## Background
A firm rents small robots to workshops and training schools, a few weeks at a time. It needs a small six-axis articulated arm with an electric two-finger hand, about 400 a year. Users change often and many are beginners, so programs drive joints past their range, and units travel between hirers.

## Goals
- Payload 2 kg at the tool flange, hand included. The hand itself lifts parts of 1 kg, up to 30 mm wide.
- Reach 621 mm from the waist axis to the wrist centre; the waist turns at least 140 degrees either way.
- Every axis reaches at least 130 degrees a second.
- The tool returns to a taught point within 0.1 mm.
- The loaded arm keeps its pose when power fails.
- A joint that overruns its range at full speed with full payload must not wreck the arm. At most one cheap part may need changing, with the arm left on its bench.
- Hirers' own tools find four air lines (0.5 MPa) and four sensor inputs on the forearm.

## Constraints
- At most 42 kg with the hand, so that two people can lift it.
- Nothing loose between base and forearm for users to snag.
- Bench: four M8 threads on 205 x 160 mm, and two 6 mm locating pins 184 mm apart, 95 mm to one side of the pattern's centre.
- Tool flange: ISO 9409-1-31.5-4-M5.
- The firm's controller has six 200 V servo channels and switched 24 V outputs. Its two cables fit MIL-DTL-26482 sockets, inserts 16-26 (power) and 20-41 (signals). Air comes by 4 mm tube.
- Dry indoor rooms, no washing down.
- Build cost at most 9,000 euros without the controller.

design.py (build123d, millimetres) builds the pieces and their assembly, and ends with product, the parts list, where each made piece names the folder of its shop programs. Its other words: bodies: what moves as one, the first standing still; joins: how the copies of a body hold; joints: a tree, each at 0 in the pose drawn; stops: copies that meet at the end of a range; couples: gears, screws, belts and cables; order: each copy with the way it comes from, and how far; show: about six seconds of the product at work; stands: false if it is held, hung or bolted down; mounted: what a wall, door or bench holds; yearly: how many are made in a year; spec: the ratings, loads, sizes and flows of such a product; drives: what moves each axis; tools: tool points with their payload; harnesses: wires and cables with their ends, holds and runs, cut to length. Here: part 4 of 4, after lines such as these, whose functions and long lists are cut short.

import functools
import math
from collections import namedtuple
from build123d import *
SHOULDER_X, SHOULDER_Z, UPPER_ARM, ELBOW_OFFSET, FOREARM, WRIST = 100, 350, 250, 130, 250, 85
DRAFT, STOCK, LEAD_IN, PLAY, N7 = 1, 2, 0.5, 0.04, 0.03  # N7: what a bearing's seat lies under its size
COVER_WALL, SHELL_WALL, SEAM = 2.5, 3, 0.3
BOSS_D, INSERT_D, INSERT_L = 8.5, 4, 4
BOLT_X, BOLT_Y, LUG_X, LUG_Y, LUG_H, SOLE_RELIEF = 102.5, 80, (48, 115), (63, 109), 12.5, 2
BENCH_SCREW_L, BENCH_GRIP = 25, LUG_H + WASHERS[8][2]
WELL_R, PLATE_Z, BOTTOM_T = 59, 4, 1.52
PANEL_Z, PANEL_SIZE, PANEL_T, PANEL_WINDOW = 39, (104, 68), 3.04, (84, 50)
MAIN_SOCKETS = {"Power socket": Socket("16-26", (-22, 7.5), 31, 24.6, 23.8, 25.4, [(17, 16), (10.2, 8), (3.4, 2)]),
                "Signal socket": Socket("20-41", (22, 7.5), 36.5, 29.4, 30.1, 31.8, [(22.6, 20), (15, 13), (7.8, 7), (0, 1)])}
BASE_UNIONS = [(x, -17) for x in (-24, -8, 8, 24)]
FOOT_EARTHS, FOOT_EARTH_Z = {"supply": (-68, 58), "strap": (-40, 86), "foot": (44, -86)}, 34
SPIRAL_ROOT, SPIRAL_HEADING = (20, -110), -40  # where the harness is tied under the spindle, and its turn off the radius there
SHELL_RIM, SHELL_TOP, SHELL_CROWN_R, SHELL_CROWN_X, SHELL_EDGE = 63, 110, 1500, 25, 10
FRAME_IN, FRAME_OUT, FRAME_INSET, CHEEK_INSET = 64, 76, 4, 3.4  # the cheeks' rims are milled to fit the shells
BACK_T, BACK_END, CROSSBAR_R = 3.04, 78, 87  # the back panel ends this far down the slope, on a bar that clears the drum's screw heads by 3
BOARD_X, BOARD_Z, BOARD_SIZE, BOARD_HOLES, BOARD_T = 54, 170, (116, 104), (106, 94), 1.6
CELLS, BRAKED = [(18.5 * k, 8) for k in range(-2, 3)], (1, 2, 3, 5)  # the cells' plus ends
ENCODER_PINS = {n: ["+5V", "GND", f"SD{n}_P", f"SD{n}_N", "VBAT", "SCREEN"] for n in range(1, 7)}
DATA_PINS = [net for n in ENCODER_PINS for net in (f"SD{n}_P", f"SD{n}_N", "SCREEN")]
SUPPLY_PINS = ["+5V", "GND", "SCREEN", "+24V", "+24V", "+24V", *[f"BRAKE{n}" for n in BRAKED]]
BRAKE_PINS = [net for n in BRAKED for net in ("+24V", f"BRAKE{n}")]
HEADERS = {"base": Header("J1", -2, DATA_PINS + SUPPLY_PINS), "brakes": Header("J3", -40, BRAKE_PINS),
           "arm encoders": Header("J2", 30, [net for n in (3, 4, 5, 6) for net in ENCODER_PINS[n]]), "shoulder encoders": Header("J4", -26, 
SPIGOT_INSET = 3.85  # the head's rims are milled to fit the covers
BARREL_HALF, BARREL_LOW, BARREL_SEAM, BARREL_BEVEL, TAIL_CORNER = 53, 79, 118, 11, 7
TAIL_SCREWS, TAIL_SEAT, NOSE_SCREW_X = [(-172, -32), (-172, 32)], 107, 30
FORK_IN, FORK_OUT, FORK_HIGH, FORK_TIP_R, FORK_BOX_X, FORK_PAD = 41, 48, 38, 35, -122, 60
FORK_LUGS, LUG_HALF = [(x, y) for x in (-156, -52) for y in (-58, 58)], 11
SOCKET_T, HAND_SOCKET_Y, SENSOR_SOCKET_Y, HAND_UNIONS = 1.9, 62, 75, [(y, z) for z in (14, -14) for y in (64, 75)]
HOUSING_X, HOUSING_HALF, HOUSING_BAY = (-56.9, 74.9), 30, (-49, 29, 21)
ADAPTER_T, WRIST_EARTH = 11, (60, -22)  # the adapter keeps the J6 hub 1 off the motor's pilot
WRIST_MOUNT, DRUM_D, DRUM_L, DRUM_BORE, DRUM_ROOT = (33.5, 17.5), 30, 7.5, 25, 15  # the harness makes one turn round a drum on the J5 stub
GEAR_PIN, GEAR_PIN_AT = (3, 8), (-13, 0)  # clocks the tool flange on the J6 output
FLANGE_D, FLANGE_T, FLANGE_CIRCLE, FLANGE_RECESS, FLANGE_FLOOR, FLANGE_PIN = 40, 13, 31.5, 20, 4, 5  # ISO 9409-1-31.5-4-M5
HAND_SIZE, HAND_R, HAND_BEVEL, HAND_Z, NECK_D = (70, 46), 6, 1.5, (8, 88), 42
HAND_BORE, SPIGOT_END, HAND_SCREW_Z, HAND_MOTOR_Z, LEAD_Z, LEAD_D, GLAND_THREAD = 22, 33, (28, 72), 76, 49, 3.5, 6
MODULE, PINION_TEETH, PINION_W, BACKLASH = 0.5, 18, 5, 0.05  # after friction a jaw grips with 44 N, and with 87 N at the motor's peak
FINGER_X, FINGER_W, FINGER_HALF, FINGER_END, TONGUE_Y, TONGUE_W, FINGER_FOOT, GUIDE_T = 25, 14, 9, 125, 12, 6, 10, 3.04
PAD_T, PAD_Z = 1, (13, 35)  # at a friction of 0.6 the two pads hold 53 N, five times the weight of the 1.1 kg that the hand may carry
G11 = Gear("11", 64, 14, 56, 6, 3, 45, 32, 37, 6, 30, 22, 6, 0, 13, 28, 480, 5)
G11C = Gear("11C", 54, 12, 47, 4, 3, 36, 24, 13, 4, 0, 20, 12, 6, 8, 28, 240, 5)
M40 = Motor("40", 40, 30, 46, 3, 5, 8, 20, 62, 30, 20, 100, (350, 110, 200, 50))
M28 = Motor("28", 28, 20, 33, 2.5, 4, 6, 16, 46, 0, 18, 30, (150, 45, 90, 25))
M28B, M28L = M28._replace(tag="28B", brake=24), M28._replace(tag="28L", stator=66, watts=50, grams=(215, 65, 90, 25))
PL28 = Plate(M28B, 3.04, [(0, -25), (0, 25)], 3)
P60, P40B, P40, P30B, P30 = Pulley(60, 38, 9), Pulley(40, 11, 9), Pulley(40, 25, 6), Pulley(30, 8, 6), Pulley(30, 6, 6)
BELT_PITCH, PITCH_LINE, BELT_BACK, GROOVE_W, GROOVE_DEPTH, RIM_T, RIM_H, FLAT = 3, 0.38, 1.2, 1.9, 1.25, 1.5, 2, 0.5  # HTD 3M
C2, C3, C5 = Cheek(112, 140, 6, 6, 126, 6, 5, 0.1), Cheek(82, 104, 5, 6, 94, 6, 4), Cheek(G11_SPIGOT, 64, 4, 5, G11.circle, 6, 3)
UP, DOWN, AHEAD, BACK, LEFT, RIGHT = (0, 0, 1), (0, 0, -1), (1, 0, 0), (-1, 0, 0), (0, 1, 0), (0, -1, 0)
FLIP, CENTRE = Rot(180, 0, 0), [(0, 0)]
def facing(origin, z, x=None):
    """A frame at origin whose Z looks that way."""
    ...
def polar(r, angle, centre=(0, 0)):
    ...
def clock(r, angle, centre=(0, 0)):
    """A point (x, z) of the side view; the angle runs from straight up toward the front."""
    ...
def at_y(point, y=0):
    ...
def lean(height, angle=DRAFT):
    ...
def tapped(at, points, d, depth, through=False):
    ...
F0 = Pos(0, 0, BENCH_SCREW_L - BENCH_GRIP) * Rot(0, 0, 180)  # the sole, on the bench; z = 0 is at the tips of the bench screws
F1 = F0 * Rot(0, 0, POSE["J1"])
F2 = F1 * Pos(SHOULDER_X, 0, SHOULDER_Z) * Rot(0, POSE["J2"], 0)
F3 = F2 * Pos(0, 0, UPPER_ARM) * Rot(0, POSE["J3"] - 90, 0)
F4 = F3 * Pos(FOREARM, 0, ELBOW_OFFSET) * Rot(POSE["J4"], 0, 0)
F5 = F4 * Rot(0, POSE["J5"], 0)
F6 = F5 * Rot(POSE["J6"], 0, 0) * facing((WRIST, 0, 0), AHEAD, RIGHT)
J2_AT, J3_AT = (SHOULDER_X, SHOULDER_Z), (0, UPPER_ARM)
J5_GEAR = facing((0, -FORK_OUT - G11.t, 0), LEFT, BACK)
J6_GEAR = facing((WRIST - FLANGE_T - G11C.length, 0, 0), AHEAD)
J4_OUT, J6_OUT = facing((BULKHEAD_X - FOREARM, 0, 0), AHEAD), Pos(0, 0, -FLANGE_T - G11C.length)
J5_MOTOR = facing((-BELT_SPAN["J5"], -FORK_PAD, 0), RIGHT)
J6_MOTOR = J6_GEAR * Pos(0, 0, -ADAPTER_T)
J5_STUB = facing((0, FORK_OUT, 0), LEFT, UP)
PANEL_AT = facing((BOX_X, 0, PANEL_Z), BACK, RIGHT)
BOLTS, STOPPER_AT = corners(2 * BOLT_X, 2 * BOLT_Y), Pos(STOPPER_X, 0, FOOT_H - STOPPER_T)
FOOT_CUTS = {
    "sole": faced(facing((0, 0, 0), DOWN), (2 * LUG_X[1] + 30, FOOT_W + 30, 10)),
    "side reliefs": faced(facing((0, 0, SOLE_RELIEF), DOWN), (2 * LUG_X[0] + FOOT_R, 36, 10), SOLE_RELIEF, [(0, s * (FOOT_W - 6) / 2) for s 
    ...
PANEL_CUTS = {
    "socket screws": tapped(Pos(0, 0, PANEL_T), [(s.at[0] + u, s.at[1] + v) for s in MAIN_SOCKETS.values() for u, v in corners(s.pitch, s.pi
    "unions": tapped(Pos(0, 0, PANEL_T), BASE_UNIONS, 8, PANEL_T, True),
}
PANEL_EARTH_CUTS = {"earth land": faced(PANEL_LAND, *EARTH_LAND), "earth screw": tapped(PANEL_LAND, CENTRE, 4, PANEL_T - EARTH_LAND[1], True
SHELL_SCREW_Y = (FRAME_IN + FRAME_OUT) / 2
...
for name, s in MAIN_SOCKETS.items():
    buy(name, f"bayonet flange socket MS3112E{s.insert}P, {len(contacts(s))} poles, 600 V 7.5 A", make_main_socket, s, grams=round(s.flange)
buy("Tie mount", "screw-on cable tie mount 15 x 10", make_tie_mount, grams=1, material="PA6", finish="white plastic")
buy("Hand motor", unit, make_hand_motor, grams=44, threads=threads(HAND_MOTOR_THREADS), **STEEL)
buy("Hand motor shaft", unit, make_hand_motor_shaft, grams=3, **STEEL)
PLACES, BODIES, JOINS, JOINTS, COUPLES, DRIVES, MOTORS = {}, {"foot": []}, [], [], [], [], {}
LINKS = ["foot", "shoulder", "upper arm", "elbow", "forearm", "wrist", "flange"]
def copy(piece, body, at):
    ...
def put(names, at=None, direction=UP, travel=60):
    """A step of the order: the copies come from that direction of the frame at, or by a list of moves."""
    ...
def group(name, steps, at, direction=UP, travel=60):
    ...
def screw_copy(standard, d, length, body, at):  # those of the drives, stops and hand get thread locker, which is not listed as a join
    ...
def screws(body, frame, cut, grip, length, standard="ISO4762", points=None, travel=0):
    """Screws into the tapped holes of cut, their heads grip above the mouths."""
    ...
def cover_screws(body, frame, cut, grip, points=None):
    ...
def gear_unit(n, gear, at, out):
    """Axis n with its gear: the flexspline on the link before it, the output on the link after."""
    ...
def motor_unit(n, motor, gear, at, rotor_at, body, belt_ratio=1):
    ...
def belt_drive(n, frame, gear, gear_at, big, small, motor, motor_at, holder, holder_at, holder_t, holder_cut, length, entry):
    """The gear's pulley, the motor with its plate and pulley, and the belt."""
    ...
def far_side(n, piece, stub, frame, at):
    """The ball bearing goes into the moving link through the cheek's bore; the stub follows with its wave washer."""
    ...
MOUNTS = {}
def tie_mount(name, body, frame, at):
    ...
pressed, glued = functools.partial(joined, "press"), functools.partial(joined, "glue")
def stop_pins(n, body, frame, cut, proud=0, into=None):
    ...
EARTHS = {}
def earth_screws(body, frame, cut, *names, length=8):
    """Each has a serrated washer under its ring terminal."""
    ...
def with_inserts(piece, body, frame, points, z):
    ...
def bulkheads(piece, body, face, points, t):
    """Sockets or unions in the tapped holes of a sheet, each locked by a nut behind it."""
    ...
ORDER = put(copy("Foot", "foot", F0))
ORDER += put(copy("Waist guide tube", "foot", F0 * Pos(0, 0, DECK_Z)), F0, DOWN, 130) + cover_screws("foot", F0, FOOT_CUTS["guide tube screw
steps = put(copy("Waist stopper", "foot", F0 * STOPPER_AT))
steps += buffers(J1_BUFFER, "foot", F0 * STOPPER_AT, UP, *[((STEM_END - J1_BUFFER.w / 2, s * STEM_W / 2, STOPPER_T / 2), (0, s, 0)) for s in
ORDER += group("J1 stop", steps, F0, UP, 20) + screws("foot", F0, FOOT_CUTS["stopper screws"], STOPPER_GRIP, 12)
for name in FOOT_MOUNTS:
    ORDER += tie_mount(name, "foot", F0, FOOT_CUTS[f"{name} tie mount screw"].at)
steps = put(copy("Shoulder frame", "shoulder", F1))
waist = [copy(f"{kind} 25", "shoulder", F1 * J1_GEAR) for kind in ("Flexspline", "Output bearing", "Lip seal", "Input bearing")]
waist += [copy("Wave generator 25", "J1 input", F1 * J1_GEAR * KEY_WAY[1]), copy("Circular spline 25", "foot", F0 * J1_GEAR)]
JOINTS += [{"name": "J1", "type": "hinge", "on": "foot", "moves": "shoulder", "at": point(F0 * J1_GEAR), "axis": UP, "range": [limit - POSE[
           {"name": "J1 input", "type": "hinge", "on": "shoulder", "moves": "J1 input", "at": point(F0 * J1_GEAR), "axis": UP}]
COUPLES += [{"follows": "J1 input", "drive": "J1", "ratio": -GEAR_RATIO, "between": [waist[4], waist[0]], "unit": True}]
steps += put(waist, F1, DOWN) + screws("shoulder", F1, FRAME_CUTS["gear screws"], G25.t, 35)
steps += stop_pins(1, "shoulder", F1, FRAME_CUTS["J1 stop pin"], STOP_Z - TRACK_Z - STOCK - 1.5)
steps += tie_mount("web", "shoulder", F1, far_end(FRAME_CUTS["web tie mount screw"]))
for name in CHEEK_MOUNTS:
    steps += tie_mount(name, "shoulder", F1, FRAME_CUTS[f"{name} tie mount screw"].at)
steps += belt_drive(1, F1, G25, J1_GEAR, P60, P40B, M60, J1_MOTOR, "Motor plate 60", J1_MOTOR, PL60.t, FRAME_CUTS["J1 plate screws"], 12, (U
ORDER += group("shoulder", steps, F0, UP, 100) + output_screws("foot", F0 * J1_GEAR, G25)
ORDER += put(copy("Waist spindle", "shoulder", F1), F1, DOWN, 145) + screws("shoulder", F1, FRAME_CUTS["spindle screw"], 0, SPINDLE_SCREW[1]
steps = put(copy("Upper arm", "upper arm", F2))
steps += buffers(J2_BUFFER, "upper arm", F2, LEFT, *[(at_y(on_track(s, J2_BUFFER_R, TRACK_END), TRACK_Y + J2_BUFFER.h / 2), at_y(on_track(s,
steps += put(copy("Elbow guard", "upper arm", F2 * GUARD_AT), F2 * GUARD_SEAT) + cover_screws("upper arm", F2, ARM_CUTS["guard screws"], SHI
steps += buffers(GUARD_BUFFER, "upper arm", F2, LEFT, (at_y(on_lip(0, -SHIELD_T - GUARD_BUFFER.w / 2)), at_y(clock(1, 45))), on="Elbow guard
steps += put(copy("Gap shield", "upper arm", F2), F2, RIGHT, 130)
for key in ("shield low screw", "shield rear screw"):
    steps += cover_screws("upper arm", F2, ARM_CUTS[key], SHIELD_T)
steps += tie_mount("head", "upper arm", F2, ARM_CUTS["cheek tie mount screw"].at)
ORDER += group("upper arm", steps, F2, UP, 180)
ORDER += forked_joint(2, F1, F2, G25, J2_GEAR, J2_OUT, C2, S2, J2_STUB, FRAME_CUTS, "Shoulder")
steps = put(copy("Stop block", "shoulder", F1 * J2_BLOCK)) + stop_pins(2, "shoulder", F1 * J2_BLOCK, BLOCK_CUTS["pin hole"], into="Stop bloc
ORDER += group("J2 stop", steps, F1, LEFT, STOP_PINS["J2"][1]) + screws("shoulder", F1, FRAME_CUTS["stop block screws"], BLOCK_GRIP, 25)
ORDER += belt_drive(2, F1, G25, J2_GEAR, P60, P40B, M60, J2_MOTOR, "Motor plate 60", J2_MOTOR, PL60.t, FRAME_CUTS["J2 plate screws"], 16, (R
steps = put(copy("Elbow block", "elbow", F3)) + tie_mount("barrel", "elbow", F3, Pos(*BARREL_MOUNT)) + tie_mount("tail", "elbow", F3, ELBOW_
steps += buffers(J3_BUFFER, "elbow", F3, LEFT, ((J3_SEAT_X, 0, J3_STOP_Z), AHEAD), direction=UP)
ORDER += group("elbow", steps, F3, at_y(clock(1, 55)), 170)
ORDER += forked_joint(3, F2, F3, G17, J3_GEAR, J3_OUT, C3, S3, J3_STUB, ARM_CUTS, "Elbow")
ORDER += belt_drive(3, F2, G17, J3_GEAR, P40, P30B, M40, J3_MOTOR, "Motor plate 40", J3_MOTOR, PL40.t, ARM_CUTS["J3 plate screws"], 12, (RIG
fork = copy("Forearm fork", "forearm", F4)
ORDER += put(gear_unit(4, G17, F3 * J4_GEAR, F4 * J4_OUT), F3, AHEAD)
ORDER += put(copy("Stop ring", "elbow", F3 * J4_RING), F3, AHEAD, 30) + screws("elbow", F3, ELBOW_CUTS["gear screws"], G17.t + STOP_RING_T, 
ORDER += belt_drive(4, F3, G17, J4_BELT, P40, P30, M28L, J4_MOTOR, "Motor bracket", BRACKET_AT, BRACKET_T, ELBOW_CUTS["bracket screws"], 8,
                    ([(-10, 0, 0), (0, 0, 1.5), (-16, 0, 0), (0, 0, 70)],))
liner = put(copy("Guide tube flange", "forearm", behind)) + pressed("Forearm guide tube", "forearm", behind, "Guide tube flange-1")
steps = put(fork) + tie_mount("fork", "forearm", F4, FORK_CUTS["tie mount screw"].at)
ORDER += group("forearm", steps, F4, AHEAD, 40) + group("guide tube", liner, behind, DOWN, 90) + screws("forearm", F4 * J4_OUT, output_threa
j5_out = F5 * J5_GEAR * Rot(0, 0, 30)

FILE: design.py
steps = put(copy("Wrist housing", "wrist", F5)) + stop_pins(5, "wrist", F5, HOUSING_CUTS["J5 stop pin"], FORK_IN - HOUSING_HALF - 1.5)
ORDER += group("wrist", steps + tie_mount("wrist", "wrist", F5, HOUSING_CUTS["tie mount screw"].at), F5, AHEAD, 110)
ORDER += put(gear_unit(5, G11, F4 * J5_GEAR, j5_out), F4, RIGHT, 40) + screws("forearm", F4, FORK_CUTS["gear screws"], G11.t, 20)
ORDER += screws("wrist", j5_out, output_threads(G11), HOUSING_HALF - HOUSING_BAY[2], 16) + far_side(5, "Wrist stub", S5, F4, J5_STUB)
mouths = F4 * SOCKET_AT * SOCKET_FACE
steps = put(copy("Socket bracket", "forearm", F4 * SOCKET_AT), F4, LEFT, 20)
holes = FORK_CUTS["stub screws"]
steps += screws("forearm", F4, holes, C5.t + SOCKET_T, 12, points=holes.points[1:3]) + screws("forearm", F4, holes, C5.t, 10, points=holes.points[3:] + holes.points[:1])
for name, face, y in zip(HAND_POLES, (TAB_FACE, SOCKET_FACE), (HAND_SOCKET_Y, SENSOR_SOCKET_Y)):
    steps += bulkheads(name, "forearm", F4 * SOCKET_AT * face, [(y, 0)], SOCKET_T)
ORDER += steps + bulkheads("Air union", "forearm", mouths, HAND_UNIONS, SOCKET_T)

# J6, built aside and slid into the wrist.
j6 = F5 * J6_GEAR
steps = put(motor_unit(6, M28, G11C, F5 * J6_MOTOR, F5 * J6_MOTOR, "J6 input")) + put(copy("Motor adapter", "wrist", F5 * J6_MOTOR), j6, UP, 30)
steps += screws("wrist", F5 * J6_MOTOR, ADAPTER_CUTS["motor screws"]._replace(at=FLIP), M28.flange, 10)
steps += put(gear_unit(6, G11C, j6, F6 * J6_OUT), j6, UP, 30)
steps += put(screw_copy("ISO4026", 3, 3, "J6 input", j6 * HUB_THREAD.at * Pos(0, 0, -FLAT)), j6, AHEAD, 30)
steps += put(copy("Gear dowel", "flange", F6 * Pos(*GEAR_PIN_AT, -FLANGE_T - GEAR_PIN[1] / 2)), F6, UP, 20)
steps += put(copy("Tool flange", "flange", F6), F6, UP, 20) + screws("flange", F6 * J6_OUT, output_threads(G11C), FLANGE_FLOOR, 10)
ORDER += group("J6 drive", steps, j6, UP, 120) + screws("wrist", F5, HOUSING_CUTS["gear screws"], ADAPTER_T + G11C.t, 30)


def wrist_cap(at):
    return put(copy("Wrist cap", "wrist", at), at, UP, 120) + [step for holes in CAP_HOLES for step in cover_screws("wrist", at, holes._replace(size=3), 0.03 - lean(CAP_SCREW))]


ORDER += wrist_cap(F5 * FLIP)
ORDER += belt_drive(5, F4, G11, J5_GEAR, P30, P30, M28B, J5_MOTOR, "Motor plate 28", J5_MOTOR, PL28.t, FORK_CUTS["J5 plate screws"], 10, (RIGHT, 110))

# Board and connector plate; then the harness is laid.
ORDER += put(copy("Junction board", "shoulder", F1 * BOARD_AT), F1, AHEAD) + screws("shoulder", F1, FRAME_CUTS["board screws"], BOARD_T, 8)
face = F0 * PANEL_AT * Pos(0, 0, PANEL_T)
steps = put(copy("Connector plate", "foot", F0 * PANEL_AT)) + put([copy(name, "foot", face * Pos(*s.at)) for name, s in MAIN_SOCKETS.items()], face, UP, 20)
steps += screws("foot", F0 * PANEL_AT, PANEL_CUTS["socket screws"], MAIN_FLANGE_T, 6) + bulkheads("Air union", "foot", face, BASE_UNIONS, PANEL_T)
steps += earth_screws("foot", F0 * PANEL_AT, PANEL_EARTH_CUTS["earth screw"], "plate", length=5)
PLATE_WIRED_AFTER = steps[-1]["put"][0]  # its tails and strap go on at the bench
ORDER += group("connectors", steps, face, UP, 30) + cover_screws("foot", F0, FOOT_CUTS["connector plate screws"], PANEL_T)
ORDER += earth_screws("foot", F0, FOOT_CUTS["earth screw"], *FOOT_EARTHS)
for body, frame, cuts in zip(LINKS[1:], (F1, F2, F3, F4, F5), (FRAME_CUTS, ARM_CUTS, ELBOW_CUTS, FORK_CUTS, HOUSING_CUTS)):
    ORDER += earth_screws(body, frame, cuts["earth screw"])
WIRED_AFTER = ORDER[-1]["put"][0]

# Covers.
ORDER += wrist_cap(F5) + with_inserts("Forearm cover upper", "forearm", F4, FORK_LUGS, LUG_HALF) + put(copy("Forearm cover lower", "forearm", F4 * FLIP), F4, DOWN, 50)
ORDER += screws("forearm", F4, tapped(Pos(0, 0, -LUG_HALF) * FLIP, FORK_LUGS, 3, INSERT_L), 3, 30)
ORDER += with_inserts("Elbow cover", "elbow", F3, TAIL_SCREWS, BARREL_SEAM)
ORDER += screws("elbow", F3, tapped(Pos(0, 0, TAIL_SEAT) * FLIP, TAIL_SCREWS, 3, INSERT_L), 0, 16, travel=45)
ORDER += cover_screws("elbow", F3, ELBOW_CUTS["nose screw"], NOSE_SCREW_SEAT - ELBOW_OFFSET - NOSE_SEAT_R)
for hand, out in (("left", LEFT), ("right", RIGHT)):
    ORDER += put(copy(f"Arm cover {hand}", "upper arm", F2), F2, out, 40) + put(copy(f"Shoulder shell {hand}", "shoulder", F1), F1, out, 50)
for k in (1, 2, 3):
    ORDER += cover_screws("upper arm", F2, ARM_CUTS[f"cover screws {k}"], SPIGOT_INSET - lean(ARM_SCREW_Y) + 0.03)
for key in ("shell back screws", "shell slope screws"):
    ORDER += cover_screws("shoulder", F1, FRAME_CUTS[key], CHEEK_INSET - lean(SHELL_SCREW_Y - SHELL_RIM) + 0.03)
ORDER += put(copy("Front panel", "shoulder", F1), F1, AHEAD, 20) + cover_screws("shoulder", F1, FRAME_CUTS["front panel screws"], FRAME_INSET)
ORDER += cover_screws("shoulder", F1, FRAME_CUTS["recess screws"], COVER_WALL) + put(copy("Back panel", "shoulder", F1), F1, BACK, 100)
for key in ("back panel low screws", "back panel top screws"):
    ORDER += cover_screws("shoulder", F1, FRAME_CUTS[key], BACK_T)
ORDER += put(copy("Bottom plate", "foot", F0 * Pos(0, 0, PLATE_Z - BOTTOM_T)), F0, DOWN, 20) + cover_screws("foot", F0, FOOT_CUTS["bottom plate screws"], BOTTOM_T)

# The hand.
ORDER += put(copy("Dowel", "flange", F6 * Pos(FLANGE_CIRCLE / 2, 0, -6.5)), F6, UP, 20)  # it clocks the adapter and the hand's body, which shuts it in
ORDER += put(copy("Hand adapter", "flange", F6), F6, UP, 20) + screws("flange", F6, FLANGE_CUTS["tool screws"], HAND_Z[0], 14)
hand_motor = F6 * Pos(0, 0, HAND_MOTOR_Z)
steps = put(copy("Hand body", "flange", F6)) + put([copy("Hand motor", "flange", hand_motor), copy("Hand motor shaft", "pinion", hand_motor)], F6, DOWN, 90)
steps += screws("flange", hand_motor, HAND_MOTOR_THREADS, RACK_Z - HAND_MOTOR_Z, 8)
steps += put(copy("Lead gland", "flange", F6 * GLAND_AT), F6 * GLAND_AT, UP, 20)
steps += put(copy("Pinion", "pinion", F6 * Pos(0, 0, HAND_Z[1] - PINION_W - 0.25)), F6, UP, 20)
JAWS, STROKE = {"jaw 1": F6, "jaw 2": F6 * Rot(0, 0, 180)}, FINGER_X - FINGER_W / 2 - PAD_T
steps += put([copy("Rack", body, at * Pos(0, 0, RACK_Z + PLAY)) for body, at in JAWS.items()], F6, UP, 20)
steps += put(copy("Jaw guide", "flange", F6 * Pos(0, 0, HAND_Z[1])), F6, UP, 20) + screws("flange", F6, HAND_CUTS["guide plate screws"], GUIDE_T, 8)
for body, at in JAWS.items():
    steps += put(copy("Jaw", body, at * Pos(0, 0, HAND_Z[1] - PLAY)), F6, UP, 20) + screws(body, at * Pos(0, 0, RACK_Z + PLAY), RACK_CUTS["finger screws"], FINGER_FOOT, 16)
    steps += glued("Jaw pad", body, at * facing((STROKE, 0, HAND_Z[1] - PLAY), AHEAD), BODIES[body][1], DOWN, 5)
ORDER += group("hand", steps, F6, UP, 40)
for hand in HAND_SIDES:
    ORDER += screws("flange", F6, HAND_ADAPTER_CUTS[f"body screw {hand}"], (HAND_SIZE[1] - HAND_BORE) / 2 - 4.5, 12)
    ORDER += screws("flange", F6, HAND_CUTS[f"steady screw {hand}"], -1, 12, "ISO4026")
ORDER += put(copy("Hand plug", "forearm", PLACES["Hand socket"][0]), mouths, UP, 20)
JOINTS += [{"name": "grip", "type": "hinge", "on": "flange", "moves": "pinion", "at": point(hand_motor), "axis": way(F6), "range": [0, round(math.degrees(STROKE / PINION_R), 1)]}]
for k, (body, at) in enumerate(JAWS.items(), 1):
    JOINTS += [{"name": body, "type": "slide", "on": "flange", "moves": body, "at": point(at, FINGER_X, TONGUE_Y, RACK_Z), "axis": way(at, BACK), "range": [0, STROKE]}]
    COUPLES += [{"follows": body, "drive": "grip", "ratio": math.radians(PINION_R), "between": [f"Rack-{k}", "Pinion-1"]}]
DRIVES += [{"joint": "grip", "by": ["Hand motor-1", "Hand motor shaft-1"], "rated": 0.5, "peak": 1, "speed": 200}]

# On the bench.
BENCH_SCREWS = []
for x, y in BOLTS:
    BENCH_SCREWS.append(screw_copy("ISO4762", 8, BENCH_SCREW_L, "foot", F0 * Pos(x, y, BENCH_GRIP)))
    for name in (copy("Washer M8", "foot", F0 * Pos(x, y, LUG_H)), BENCH_SCREWS[-1]):
        ORDER += put(name, F0, [(0, 0, 28), (0, y, 0)])

# ================================================================ wiring
# The controller stands apart. It holds the fuses, the six servo amplifiers, the brake and hand drivers, and the two-channel stop
# circuit, which takes the power off the amplifiers and the brakes. Its two machine cables end at the foot's sockets.
#   Power socket:  U, V, W and PE of each motor, 200 V class, and nothing else: J1 and J2 1.5 A (4.5 peak), J3 0.9 A (2.7), J4 0.6 A (1.8),
#                  J5 and J6 0.4 A (1.2). Wires and plugs are rated 600 V. Two more poles bring PE to an earth screw of the foot.
#   Earth:         an AWG18 wire runs from a second screw of the foot to a screw on every link, through no plug: 0.06 ohm at the wrist.
#                  An AWG18 strap bonds the connector plate to a third; the sockets' screws and the unions sit in its bare threads.
#   Signal socket: +5 V 0.45 A and an RS-485 pair for each encoder, by way of the junction board, which adds 3.6 V from its cells.
#                  All of these are twisted and screened; each screen has its own pole, and is earthed in the controller.
#                  +24 V 1.2 A and a switched return for each brake (J1, J2, J3, J5), by way of the board. There a diode and a 47 V zener
#                  in series clamp each coil: its current falls to a tenth in 0.36 L/R. The controller's switches see 75 V and bear 100.
#                  The hand's motor, 24 V 0.2 A from an H-bridge; +24 V 0.1 A, its return and four inputs for a hand's sensors.
#   Unions:        four air lines for 4 mm tube, 0.5 MPa, from the foot to the forearm. Inside the arm they are 3 x 2, which bears more twist.
# The sockets' solder cups are sleeved. Their tails have plugs, so that the harness can be drawn out of the hollow shafts and the belts of J1 and J4.
# No two plugs in the foot have the same housing, so that none can be crossed.
ENDS, CUPS, HOLDS, CARRIED, RUNS, WIRES, CABLES = {}, {}, {}, {}, [], [], []
PHASES = {"U": "red", "V": "white", "W": "black", "PE": "green-yellow"}
HAND_PINS = {"HAND_A": "brown", "HAND_B": "blue", "IO_24V": "brown", "IO_0V": "blue", "IN1": "white", "IN2": "black", "IN3": "grey", "IN4": "pink"}
COLOURS = {"+5V": "red", "GND": "black", "VBAT": "orange", "+24V": "yellow", "SCREEN": "grey", **HAND_PINS,
           **{f"SD{n}_{sign}": colour for n in ENCODER_PINS for sign, colour in (("P", "blue"), ("N", "violet"))}}
BUNDLE_D = dict(foot=12.6, sockets=7, web=12.6, port=11.6, cheek=11.6, head=11.6, barrel=10.8, tail=10.2, fork=10.2, wrist=4.8)
PLUG_BAY = F0 * Pos(-56, -66) * Rot(0, 0, -40)  # the foot's rear right corner, outside the spiral's chamber
INLINE = {"power1": ("Micro-Fit 2x6", "foot", PLUG_BAY, (0, 0, 12)), "power2": ("Micro-Fit 2x2", "foot", PLUG_BAY, (0, 9, 31)),
          "power3": ("Micro-Fit 2x4", "foot", PLUG_BAY, (0, -5, 31)), "data": ("DF11 2x9", "foot", PLUG_BAY, (0, 0, 41)),
          "supply": ("DF11 2x5", "foot", PLUG_BAY, (0, -7, 50)), "services": ("DF11 2x4", "foot", PLUG_BAY, (0, 8, 50)),
          "hand": ("DF11 2x4", "forearm", F4, (-36, 75, 2))}
MOTOR_PINS = {1: ("power1", 0), 2: ("power1", 4), 3: ("power1", 8), 4: ("power2", 0), 5: ("power3", 0), 6: ("power3", 4)}
EARTH_WAY = {"supply": 110, "strap": 140, "plate": 90, "foot": 180, "shoulder": -35, "upper arm": 180, "elbow": 20, "forearm": 0, "wrist": 90}  # how each ring terminal is turned


def plug_end(on, by, at, xyz, out, row, **more):
    return {**({"on": on} if on else {}), "by": by, "at": point(at, *xyz), "out": way(at, out), "row": way(at, row), **more}


def cup_end(piece, length, spots):
    """The solder cups behind a socket."""
    at = PLACES[piece][0]
    return plug_end(f"{piece}-1", "solder", at, (0, 0, -length), DOWN, AHEAD, pins={str(pin): point(at, *p, -length) for pin, p in enumerate(spots, 1)})


def led(frame, *points):
    return [point(frame, *p) for p in points]


def run(start, length, points, end, cover=None):
    via = [start, length, *points, end]
    RUNS.append({"via": via, "cover": cover} if cover else via)


def wire(net, start, end, amps, size=None):
    size = size or f"AWG28 {COLOURS.get(net, 'brown')} PTFE flex 600 V"
    WIRES.append([net, start, end, size, amps])
    CARRIED[start] = CARRIED[end] = net, size, amps


def screened(kind, d, nets, start, first, end, last, supply=0.08):
    """A cable whose cores and screen lie on pins in a row, from first at its start and from last at its end."""
    cores = [[net, str(first + k), str(last + k), COLOURS[net], supply if net in ("+5V", "GND") else 0.02] for k, net in enumerate(nets)]
    CABLES.append({"kind": kind + " screened twisted pair robot cable", "d": d, "from": start, "to": end, "cores": cores})
    CARRIED.update({f"{start}.{pin}": (net, f"AWG28 {colour} PTFE flex 600 V", amps) for net, pin, _, colour, amps in cores})


def earth_end(name):
    screw, at = EARTHS[name]
    return plug_end(screw, "ring M4", at * Rot(0, 0, EARTH_WAY[name]), (0, 0, 0), AHEAD, UP)


def tail(name, *branches, tie=None):
    """A harness from sockets to the arm's inline plugs. A branch: socket, its first pin, plug, its first pin, number of wires, length, way."""
    ends, runs, wires = {}, [], []
    for socket, first, plug, last, count, length, *points in branches:
        ends.update({socket: CUPS[socket], plug: {**ENDS[plug], "out": [-v for v in ENDS[plug]["out"]], "mates": f"Arm.{plug}"}})
        ENDS[plug]["mates"] = f"{name}.{plug}"
        runs.append([tie or socket, length, *points, plug])
        for k in range(count):
            net, size, amps = CARRIED[f"{plug}.{last + k}"]
            wires.append([net, f"{socket}.{first + k}", f"{plug}.{last + k}", size, amps])
    return {"name": name, "after": WIRED_AFTER, "ends": ends, "holds": {tie: HOLDS.pop(tie)} if tie else {}, "runs": runs, "wires": wires}


for name, (mount, at) in MOUNTS.items():
    HOLDS[name] = {"tie": mount, "at": point(at, 0, 0, MOUNT_H + BUNDLE_D[name] / 2), "along": way(at, AHEAD)}
HOLDS["spindle"] = {"tie": "Waist spindle-1", "at": point(F1 * SPINDLE_TIE, 0, 0, -BUNDLE_D["foot"] / 2), "along": way(F1 * SPINDLE_TIE, AHEAD)}
HOLDS["drum"] = {"tie": "Wrist drum-1", "at": point(F4 * DRUM_AT, (DRUM_D + BUNDLE_D["wrist"]) / 2, 0, DRUM_L - BUNDLE_D["wrist"] / 2), "along": way(F4 * DRUM_AT, LEFT)}
for name, (kind, body, frame, at) in INLINE.items():
    ENDS[name] = plug_end(None, kind, frame, at, *((AHEAD, LEFT) if body == "foot" else (BACK, UP)), body=body)
for name, s in MAIN_SOCKETS.items():
    CUPS[name.lower()] = {**cup_end(name, MAIN_SOCKET_L, contacts(s)), "after": PLATE_WIRED_AFTER}
for name, poles in HAND_POLES.items():
    CUPS[name.lower()] = cup_end(name, SOCKET_L, poles)
ENDS.update({name: {"board": "Junction board-1", "ref": header.ref} for name, header in HEADERS.items()})
ENDS.update({link + " earth": earth_end(link) for link in LINKS[:6]})
for link, after in zip(LINKS, LINKS[1:6]):
    wire("PE", f"{link} earth.1", f"{after} earth.1", 0, "AWG18 green-yellow PTFE flex 600 V")
screened("2x0.14", 2.4, SUPPLY_PINS[:3], "supply", 1, "base", len(DATA_PINS) + 1, 0.45)
for k, net in enumerate(SUPPLY_PINS[3:], 4):
    wire(net, f"supply.{k}", f"base.{len(DATA_PINS) + k}", 0.4 if net == "+24V" else 0.3)
for k, net in enumerate(HAND_PINS, 1):
    wire(net, f"services.{k}", f"hand.{k}", 0.2 if k < 3 else 0.1)
for n, (motor, at, parts) in sorted(MOTORS.items()):
    gauge, amps = {200: (24, 1.5), 100: (26, 0.9), 50: (26, 0.6), 30: (28, 0.4)}[motor.watts]
    for kind, name in (("Stator", "motor"), ("Brake", "brake"), ("Encoder", "encoder")):
        if kind in parts:
            ENDS[f"{name}{n}"] = plug_end(parts["Encoder" if motor is M40 else kind], MOTOR_PLUGS[kind][0], at * socket_mouth(motor, kind), (0, 0, 0), UP, AHEAD, keyed="label")
    for k, (phase, colour) in enumerate(PHASES.items(), 1):
        wire(phase + str(n) * (k < 4), f"{MOTOR_PINS[n][0]}.{MOTOR_PINS[n][1] + k}", f"motor{n}.{k}", amps * (k < 4), f"AWG{gauge} {colour} PTFE flex 600 V")
    header = "shoulder encoders" if n < 3 else "arm encoders"
    screened("2x0.08", 2.1, DATA_PINS[3 * n - 3:3 * n], "data", 3 * n - 2, "base", 3 * n - 2)
    screened(*(("5x0.08", 2.6) if n < 5 else ("5x0.08 thin-wall", 2.3)), ENCODER_PINS[n], header, HEADERS[header].pins.index(f"SD{n}_P") - 1, f"encoder{n}", 1)
    for k in (0, 1) * (n in BRAKED):
        wire(BRAKE_PINS[2 * BRAKED.index(n) + k], f"brakes.{2 * BRAKED.index(n) + k + 1}", f"brake{n}.{k + 1}", 0.3)
for k, at in enumerate(PLACES["Air union"], 1):
    ENDS[f"air{k}"] = plug_end(f"Air union-{k}", "fitting", at, (0, 0, -UNION_L), DOWN, AHEAD)
    run("fork" if k < 5 else "foot", {5: 175, 6: 160, 7: 150, 8: 140}.get(k, 92), led(F0, (-28, -82, 18), (-56, -64, 22), (-73, -37, 22)) * (k > 4), f"air{k}")
    CABLES += [{"kind": "PU hose", "d": HOSE_D, "from": f"air{k + 4}", "to": f"air{k}"}] * (k < 5)

# The trunk has no common jacket: its strands, none thicker than 3, lie greased in a loose braid from end to end.
#   J1: it turns with the spindle, and bends in a flat spiral of two turns in the foot.
#   J2, J3: open loops through the stubs.
#   J4: it twists, over 275 mm of the axis from the barrel's tail into the fork: at most 580 degrees a metre, where the air tubes bear 600
#       and the encoder cables 780. It fills 37% of the guide tube.
#   J5: it stands still in the stub, and bends in one slack turn round the drum.
FOOT_SPIRAL = [(*polar(62 - 2.2 * k, -35 + (SPIRAL_ROOT[1] + 710) * k / 14), max(11, 2 * k)) for k in range(15)]
WRIST_TURN = [at_y(clock(r, angle), WRIST_MOUNT[1]) for r, angle in ((19, 10), (21, 50), (22, 90), (24, 130), (24, 170), (23, 210), (22, 250), (23, 290), (28, 330), (37, 370))]
run("foot", 545, led(F0, *FOOT_SPIRAL), "spindle", "braid")
run("spindle", 179, led(F1, (0, 0, 45), (0, 0, 135)), "web", "braid")
run("web", 143, led(F1, (20, 12, 207), (12, 40, 213), (6, 68, 222), (-9, 86, 240)), "port", "braid")
run("port", 75, led(F1, (-24, 88, 298)), "cheek", "braid")
run("cheek", 405, led(F1, (48, 92, 349)) + led(F2, (-4, 62, -8), (0, 25, -4), (-2, 6, 25), (-8, 6, 65), (-34, 24, 125), (-50, 46, 168), (-50, 64, 178)), "head", "braid")
run("head", 265, led(F2, at_y(clock(32, 215, J3_AT), 84), at_y(clock(8, 215, J3_AT), 58)) + led(F3, (0, 24, 0), (-2, 8, 25), (-2, 10, 50), (-12, 24, 85), (-35, 28, 105)), "barrel", "braid")
run("barrel", 170, led(F3, (-110, 25, 103), (-155, 17, 97), (-174, 13, 102), (-180, 8, 114), (-174, 2, 126)), "tail", "braid")
run("tail", 370, led(F3, (-80, 0, 130), (-14, 0, 130)) + led(F4, (-172, 0, 0), (-142, 1, 0), (-122, 18, 0), (-118, 50, 0)), "fork", "braid")
run("fork", 162, led(F4, (-50, 69, -5), (-14, 62, -7), (0, 44, -8), (-5, 27, -5), (-10, 20, 7)), "drum", "braid")
run("drum", 192, led(F5, *WRIST_TURN), "wrist", "braid")
# Earth.
run("foot", 85, led(F0, (-12, -86, 18), (-10, -90, 34), (12, -91, 34)), "foot earth")
run("cheek", 58, led(F1, (12, 85, 340), (6, 81, 353)), "shoulder earth")
run("head", 80, led(F2, (-42, 82, 178), (-24, 76, 176)), "upper arm earth")
run("barrel", 80, led(F3, (-90, 16, 104)), "elbow earth")
run("fork", 80, led(F4, (-60, 70, 4), (-46, 62, 18)), "forearm earth")
run("wrist", 48, led(F5, (54, 8, 36)), "wrist earth")
# Branches.
for name, length in (("power1", 55), ("power2", 55), ("power3", 60), ("data", 65), ("supply", 75), ("services", 70)):
    run("foot", length, [], name)
run("web", 130, led(F1, (18, 14, 200), (-10, 46, 196), (-45, 52, 184)), "motor1")
run("web", 140, led(F1, (16, 12, 208), (-12, 46, 214), (-45, 52, 212)), "brake1")

run("web", 150, led(F1, (14, 10, 215), (-15, 46, 234), (-45, 54, 236)), "encoder1")
run("web", 85, led(F1, (18, -20, 225)), "motor2")
run("web", 85, led(F1, (20, -4, 226)), "brake2")
run("web", 90, led(F1, (22, 8, 228)), "encoder2")
for name, length in (("base", 105), ("arm encoders", 148), ("shoulder encoders", 110), ("brakes", 120)):
    y = HEADERS[name].x
    run("web", length, led(F1, (20, y / 10, 200), (21, y / 3, 226), (38, y * 0.7, 241)), name)
for name, length in (("motor3", 90), ("brake3", 95), ("encoder3", 100)):
    run("head", length, led(F2, (-30, 86, 222), (-50, 84, 230)), name)
run("barrel", 62, led(F3, (-44, 22, 106), (-52, 8, 101)), "motor4")
run("barrel", 45, led(F3, (-82, 18, 104)), "encoder4")
run("fork", 140, led(F4, (-110, 60, 8), (-116, 40, 9), (-117, 20, 24), (-106, -14, 35)), "motor5")
run("fork", 125, led(F4, (-110, 60, 8), (-116, 40, 9), (-116, 22, 24), (-106, 6, 35)), "brake5")
run("fork", 158, led(F4, (-114, 60, 8), (-122, 36, 10), (-120, 22, 27), (-106, 19, 38)), "encoder5")
run("fork", 51, [], "hand")
run("wrist", 92, led(F5, (50, 8, 38), (36, -2, 38), (14, -2, 39)), "motor6")
run("wrist", 135, led(F5, (55, 4, 38), (36, -12, 38), (-4, -8, 39)), "encoder6")
TAILS = [tail("Power tail", ("power socket", 1, "power1", 1, 12, 75), ("power socket", 13, "power2", 1, 4, 65), ("power socket", 17, "power3", 1, 8, 70), tie="sockets"),
         tail("Signal tail", ("signal socket", 1, "data", 1, 18, 70), ("signal socket", 19, "supply", 1, 10, 75), ("signal socket", 29, "services", 1, 8, 70)),
         tail("Hand tail", ("hand socket", 1, "hand", 1, 2, 65, point(F4, SOCKET_AT.position.X, HAND_SOCKET_Y)), ("sensor socket", 1, "hand", 3, 6, 37))]
TAILS[0]["ends"]["earth"] = earth_end("supply")
TAILS[0]["runs"] += [["power socket", 45, "sockets"], ["power socket", 60, "earth"]]
TAILS[0]["wires"] += [["PE", f"power socket.{pin}", "earth.1", "AWG20 green-yellow PTFE flex 600 V"] for pin in (25, 26)]

# The hand's lead is a bought curl cord: 33 turns, 14 across, of 3.5 cable, 120 long when closed and 400 when drawn out; J5 and J6 ask for 320.
COIL = {"top": ((84, 60, -48), (0.1, 0, -1)), "bottom": ((50, 50, -156), (-0.5, -0.5, -0.7))}
gland, plug = PLACES["Lead gland"][0], PLACES["Hand plug"][0]
HARNESSES = [
    {"name": "Arm", "after": WIRED_AFTER, "ends": ENDS, "holds": HOLDS, "runs": RUNS, "wires": WIRES, "cables": CABLES},
    *TAILS,
    {"name": "Plate strap", "after": WIRED_AFTER, "ends": {name: earth_end(name) for name in ("plate", "strap")},
     "runs": [["plate", 125, *led(F0, (-102, 2, 32), (-78, 24, 25), (-58, 56, 26)), "strap"]], "wires": [["PE", "plate.1", "strap.1", "AWG18 green-yellow PTFE flex 600 V"]]},
    {"name": "Hand lead",
     "ends": {"plug": {"on": "Hand socket-1", "drawn": "Hand plug-1", "by": "M8 2", "at": point(plug, 0, 0, PLUG_L), "out": way(plug), "fitted_in_place": True},
              "motor": {"on": "Hand motor-1", "by": "lead", "at": point(F6, -HAND_MOTOR_D / 2, 0, LEAD_Z), "out": way(gland)}},
     "holds": {"gland": {"by": "Lead gland-1", "at": point(gland), "along": way(gland)},
               **{name: {"at": point(F4, *at), "along": way(F4, along)} for name, (at, along) in COIL.items()}},
     "runs": [["plug", 63, *led(F4, (79, 61, -12)), "top"], {"via": ["top", 120, "bottom"], "cover": "conduit 10"},
              ["bottom", 85, *led(F4, (46, 28, -157)), "gland"], ["gland", 25, "motor"]],
     "cables": [{"kind": "2x0.14 coiled flex cable (curl cord, 33 turns)", "d": LEAD_D, "from": "plug", "to": "motor", "cores": [["HAND_A", "1", "1", "brown", 0.2], ["HAND_B", "2", "2", "blue", 0.2]]}]},
]


def copies(piece):
    shape = SHAPES[piece]()
    return [at * shape for at in PLACES[piece]]


if __name__ == "__main__":
    assembly = Compound(children=[
        *copies("Foot"),  # Foot
        *copies("Waist guide tube"),  # Waist guide tube
        *copies("Button screw M3x8"),  # Button screw M3x8
        *copies("Waist stopper"),  # Waist stopper
        *copies("Stop buffer"),  # Stop buffer
        *copies("Tie mount"),  # Tie mount
        *copies("Shoulder frame"),  # Shoulder frame
        *copies("Flexspline 25"),  # Flexspline 25
        *copies("Output bearing 25"),  # Output bearing 25
        *copies("Lip seal 25"),  # Lip seal 25
        *copies("Input bearing 25"),  # Input bearing 25
        *copies("Wave generator 25"),  # Wave generator 25
        *copies("Circular spline 25"),  # Circular spline 25
        *copies("Cap screw M4x35"),  # Cap screw M4x35
        *copies("Stop pin 40"),  # Stop pin 40
        *copies("Gear pulley 60"),  # Gear pulley 60
        *copies("Key 4x10"),  # Key 4x10
        *copies("Set screw M3x5"),  # Set screw M3x5
        *copies("Stator 60"),  # Stator 60
        *copies("Brake 60"),  # Brake 60
        *copies("Encoder 60"),  # Encoder 60
        *copies("Rotor 60"),  # Rotor 60
        *copies("Motor plate 60"),  # Motor plate 60
        *copies("Cap screw M4x10"),  # Cap screw M4x10
        *copies("Motor pulley 40"),  # Motor pulley 40
        *copies("Cap screw M4x12"),  # Cap screw M4x12
        *copies("Belt J1"),  # Belt J1
        *copies("Washer M4"),  # Washer M4
        *copies("Cap screw M4x16"),  # Cap screw M4x16
        *copies("Upper arm"),  # Upper arm
        *copies("Elbow guard"),  # Elbow guard
        *copies("Gap shield"),  # Gap shield
        *copies("Waist spindle"),  # Waist spindle
        *copies("Cap screw M6x30"),  # Cap screw M6x30
        *copies("Shoulder buffer"),  # Shoulder buffer
        *copies("Elbow buffer"),  # Elbow buffer
        *copies("Guard buffer"),  # Guard buffer
        *copies("Stop block"),  # Stop block
        *copies("Stop pin 80"),  # Stop pin 80
        *copies("Cap screw M6x25"),  # Cap screw M6x25
        *copies("Shoulder gear carrier"),  # Shoulder gear carrier
        *copies("Cap screw M5x16"),  # Cap screw M5x16
        *copies("Bearing 6816 inner ring"),  # Bearing 6816 inner ring
        *copies("Bearing 6816 outer ring"),  # Bearing 6816 outer ring
        *copies("Shoulder stub"),  # Shoulder stub
        *copies("Wave washer 80"),  # Wave washer 80
        *copies("Belt J2"),  # Belt J2
        *copies("Elbow block"),  # Elbow block
        *copies("Elbow gear carrier"),  # Elbow gear carrier
        *copies("Flexspline 17"),  # Flexspline 17
        *copies("Output bearing 17"),  # Output bearing 17
        *copies("Lip seal 17"),  # Lip seal 17
        *copies("Input bearing 17"),  # Input bearing 17
        *copies("Wave generator 17"),  # Wave generator 17
        *copies("Circular spline 17"),  # Circular spline 17
        *copies("Cap screw M3x30"),  # Cap screw M3x30
        *copies("Washer M3"),  # Washer M3
        *copies("Cap screw M3x16"),  # Cap screw M3x16
        *copies("Bearing 6811 inner ring"),  # Bearing 6811 inner ring
        *copies("Bearing 6811 outer ring"),  # Bearing 6811 outer ring
        *copies("Elbow stub"),  # Elbow stub
        *copies("Wave washer 55"),  # Wave washer 55
        *copies("Gear pulley 40"),  # Gear pulley 40
        *copies("Key 3x8"),  # Key 3x8
        *copies("Set screw M3x3"),  # Set screw M3x3
        *copies("Stator 40"),  # Stator 40
        *copies("Brake 40"),  # Brake 40
        *copies("Encoder 40"),  # Encoder 40
        *copies("Rotor 40"),  # Rotor 40
        *copies("Motor plate 40"),  # Motor plate 40
        *copies("Cap screw M3x8"),  # Cap screw M3x8
        *copies("Motor pulley 30"),  # Motor pulley 30
        *copies("Belt J3"),  # Belt J3
        *copies("Forearm fork"),  # Forearm fork
        *copies("Stop ring"),  # Stop ring
        *copies("Cap screw M3x35"),  # Cap screw M3x35
        *copies("Stator 28L"),  # Stator 28L
        *copies("Encoder 28L"),  # Encoder 28L
        *copies("Rotor 28L"),  # Rotor 28L
        *copies("Motor bracket"),  # Motor bracket
        *copies("Cap screw M2.5x8"),  # Cap screw M2.5x8
        *copies("Wrist pulley 30"),  # Wrist pulley 30
        *copies("Key 2x6"),  # Key 2x6
        *copies("Belt J4"),  # Belt J4
        *copies("Guide tube flange"),  # Guide tube flange
        *copies("Forearm guide tube"),  # Forearm guide tube
        *copies("Cap screw M3x20"),  # Cap screw M3x20
        *copies("Wrist housing"),  # Wrist housing
        *copies("Stop pin 20"),  # Stop pin 20
        *copies("Flexspline 11"),  # Flexspline 11
        *copies("Output bearing 11"),  # Output bearing 11
        *copies("Lip seal 11"),  # Lip seal 11
        *copies("Input bearing 11"),  # Input bearing 11
        *copies("Wave generator 11"),  # Wave generator 11
        *copies("Circular spline 11"),  # Circular spline 11
        *copies("Bearing 6807 inner ring"),  # Bearing 6807 inner ring
        *copies("Bearing 6807 outer ring"),  # Bearing 6807 outer ring
        *copies("Wrist stub"),  # Wrist stub
        *copies("Wave washer 35"),  # Wave washer 35
        *copies("Wrist drum"),  # Wrist drum
        *copies("Socket bracket"),  # Socket bracket
        *copies("Cap screw M3x12"),  # Cap screw M3x12
        *copies("Cap screw M3x10"),  # Cap screw M3x10
        *copies("Hand socket"),  # Hand socket
        *copies("Panel nut"),  # Panel nut
        *copies("Sensor socket"),  # Sensor socket
        *copies("Air union"),  # Air union
        *copies("Stator 28"),  # Stator 28
        *copies("Encoder 28"),  # Encoder 28
        *copies("Rotor 28"),  # Rotor 28
        *copies("Motor adapter"),  # Motor adapter
        *copies("Cap screw M2.5x10"),  # Cap screw M2.5x10
        *copies("Flexspline 11C"),  # Flexspline 11C
        *copies("Output bearing 11C"),  # Output bearing 11C
        *copies("Lip seal 11C"),  # Lip seal 11C
        *copies("Wave generator 11C"),  # Wave generator 11C
        *copies("Circular spline 11C"),  # Circular spline 11C
        *copies("Gear dowel"),  # Gear dowel
        *copies("Tool flange"),  # Tool flange
        *copies("Wrist cap"),  # Wrist cap
        *copies("Stator 28B"),  # Stator 28B
        *copies("Brake 28B"),  # Brake 28B
        *copies("Encoder 28B"),  # Encoder 28B
        *copies("Rotor 28B"),  # Rotor 28B
        *copies("Motor plate 28"),  # Motor plate 28
        *copies("Belt J5"),  # Belt J5
        *copies("Junction board"),  # Junction board
        *copies("Connector plate"),  # Connector plate
        *copies("Power socket"),  # Power socket
        *copies("Signal socket"),  # Signal socket
        *copies("Cap screw M2.5x6"),  # Cap screw M2.5x6
        *copies("Earth lock washer"),  # Earth lock washer
        *copies("Cap screw M4x5"),  # Cap screw M4x5
        *copies("Cap screw M4x8"),  # Cap screw M4x8
        *copies("Forearm cover upper"),  # Forearm cover upper
        *copies("Insert"),  # Insert
        *copies("Forearm cover lower"),  # Forearm cover lower
        *copies("Elbow cover"),  # Elbow cover
        *copies("Arm cover left"),  # Arm cover left
        *copies("Shoulder shell left"),  # Shoulder shell left
        *copies("Arm cover right"),  # Arm cover right
        *copies("Shoulder shell right"),  # Shoulder shell right
        *copies("Front panel"),  # Front panel
        *copies("Back panel"),  # Back panel
        *copies("Bottom plate"),  # Bottom plate
        *copies("Dowel"),  # Dowel
        *copies("Hand adapter"),  # Hand adapter
        *copies("Cap screw M5x14"),  # Cap screw M5x14
        *copies("Hand body"),  # Hand body
        *copies("Hand motor"),  # Hand motor
        *copies("Hand motor shaft"),  # Hand motor shaft
        *copies("Lead gland"),  # Lead gland
        *copies("Pinion"),  # Pinion
        *copies("Rack"),  # Rack
        *copies("Jaw guide"),  # Jaw guide
        *copies("Jaw"),  # Jaw
        *copies("Cap screw M2.5x16"),  # Cap screw M2.5x16
        *copies("Jaw pad"),  # Jaw pad
        *copies("Set screw M5x12"),  # Set screw M5x12
        *copies("Hand plug"),  # Hand plug
        *copies("Cap screw M8x25"),  # Cap screw M8x25
        *copies("Washer M8"),  # Washer M8
    ])

product = {
    "name": "Six-axis arm with electric hand",
    "yearly": 400,
    "pieces": PIECES,
    "bodies": BODIES,
    "joins": JOINS,
    "joints": JOINTS,
    "couples": COUPLES,
    "stops": [{"joint": body, "at": at, "between": pair} for k, body in enumerate(JAWS, 1) for at, pair in ((0, [f"Jaw-{k}", "Jaw guide-1"]), (STROKE, [f"Jaw pad-{k}", f"Jaw pad-{3 - k}"]))],
    "drives": DRIVES,
    "tools": [{"on": "Tool flange-1", "at": point(F6), "payload_kg": 2}],  # rated at the flange, hand included: with 1.1 kg in the jaws J5 holds 3.7 of its 5 N m
    "harnesses": HARNESSES,
    "order": ORDER,
    "stands": False,
    "mounted": ["Foot-1", *BENCH_SCREWS],
    "spec": {"grams": 37900, "mates": [["Tool flange-1", "PCD 31.5"]]},
    "show": [
        {"move": {"J1": 50, "J2": 12, "J3": 34, "J4": 35, "J5": -4, "J6": 75}, "seconds": 1.3},
        {"move": {"grip": 160}, "seconds": 0.8},
        {"move": {"J1": -10, "J2": -45, "J3": 30, "J4": 100, "J5": -60, "J6": 150}, "seconds": 1.3},
        {"move": {"J1": -75, "J2": 12, "J3": 34, "J4": 35, "J5": -4, "J6": -15}, "seconds": 1.4},
        {"move": {"grip": 0}, "seconds": 0.8},
        {"move": {"J1": 0, "J2": 0, "J3": 0, "J4": 0, "J5": 0, "J6": 0}, "seconds": 1.4},
    ],
}
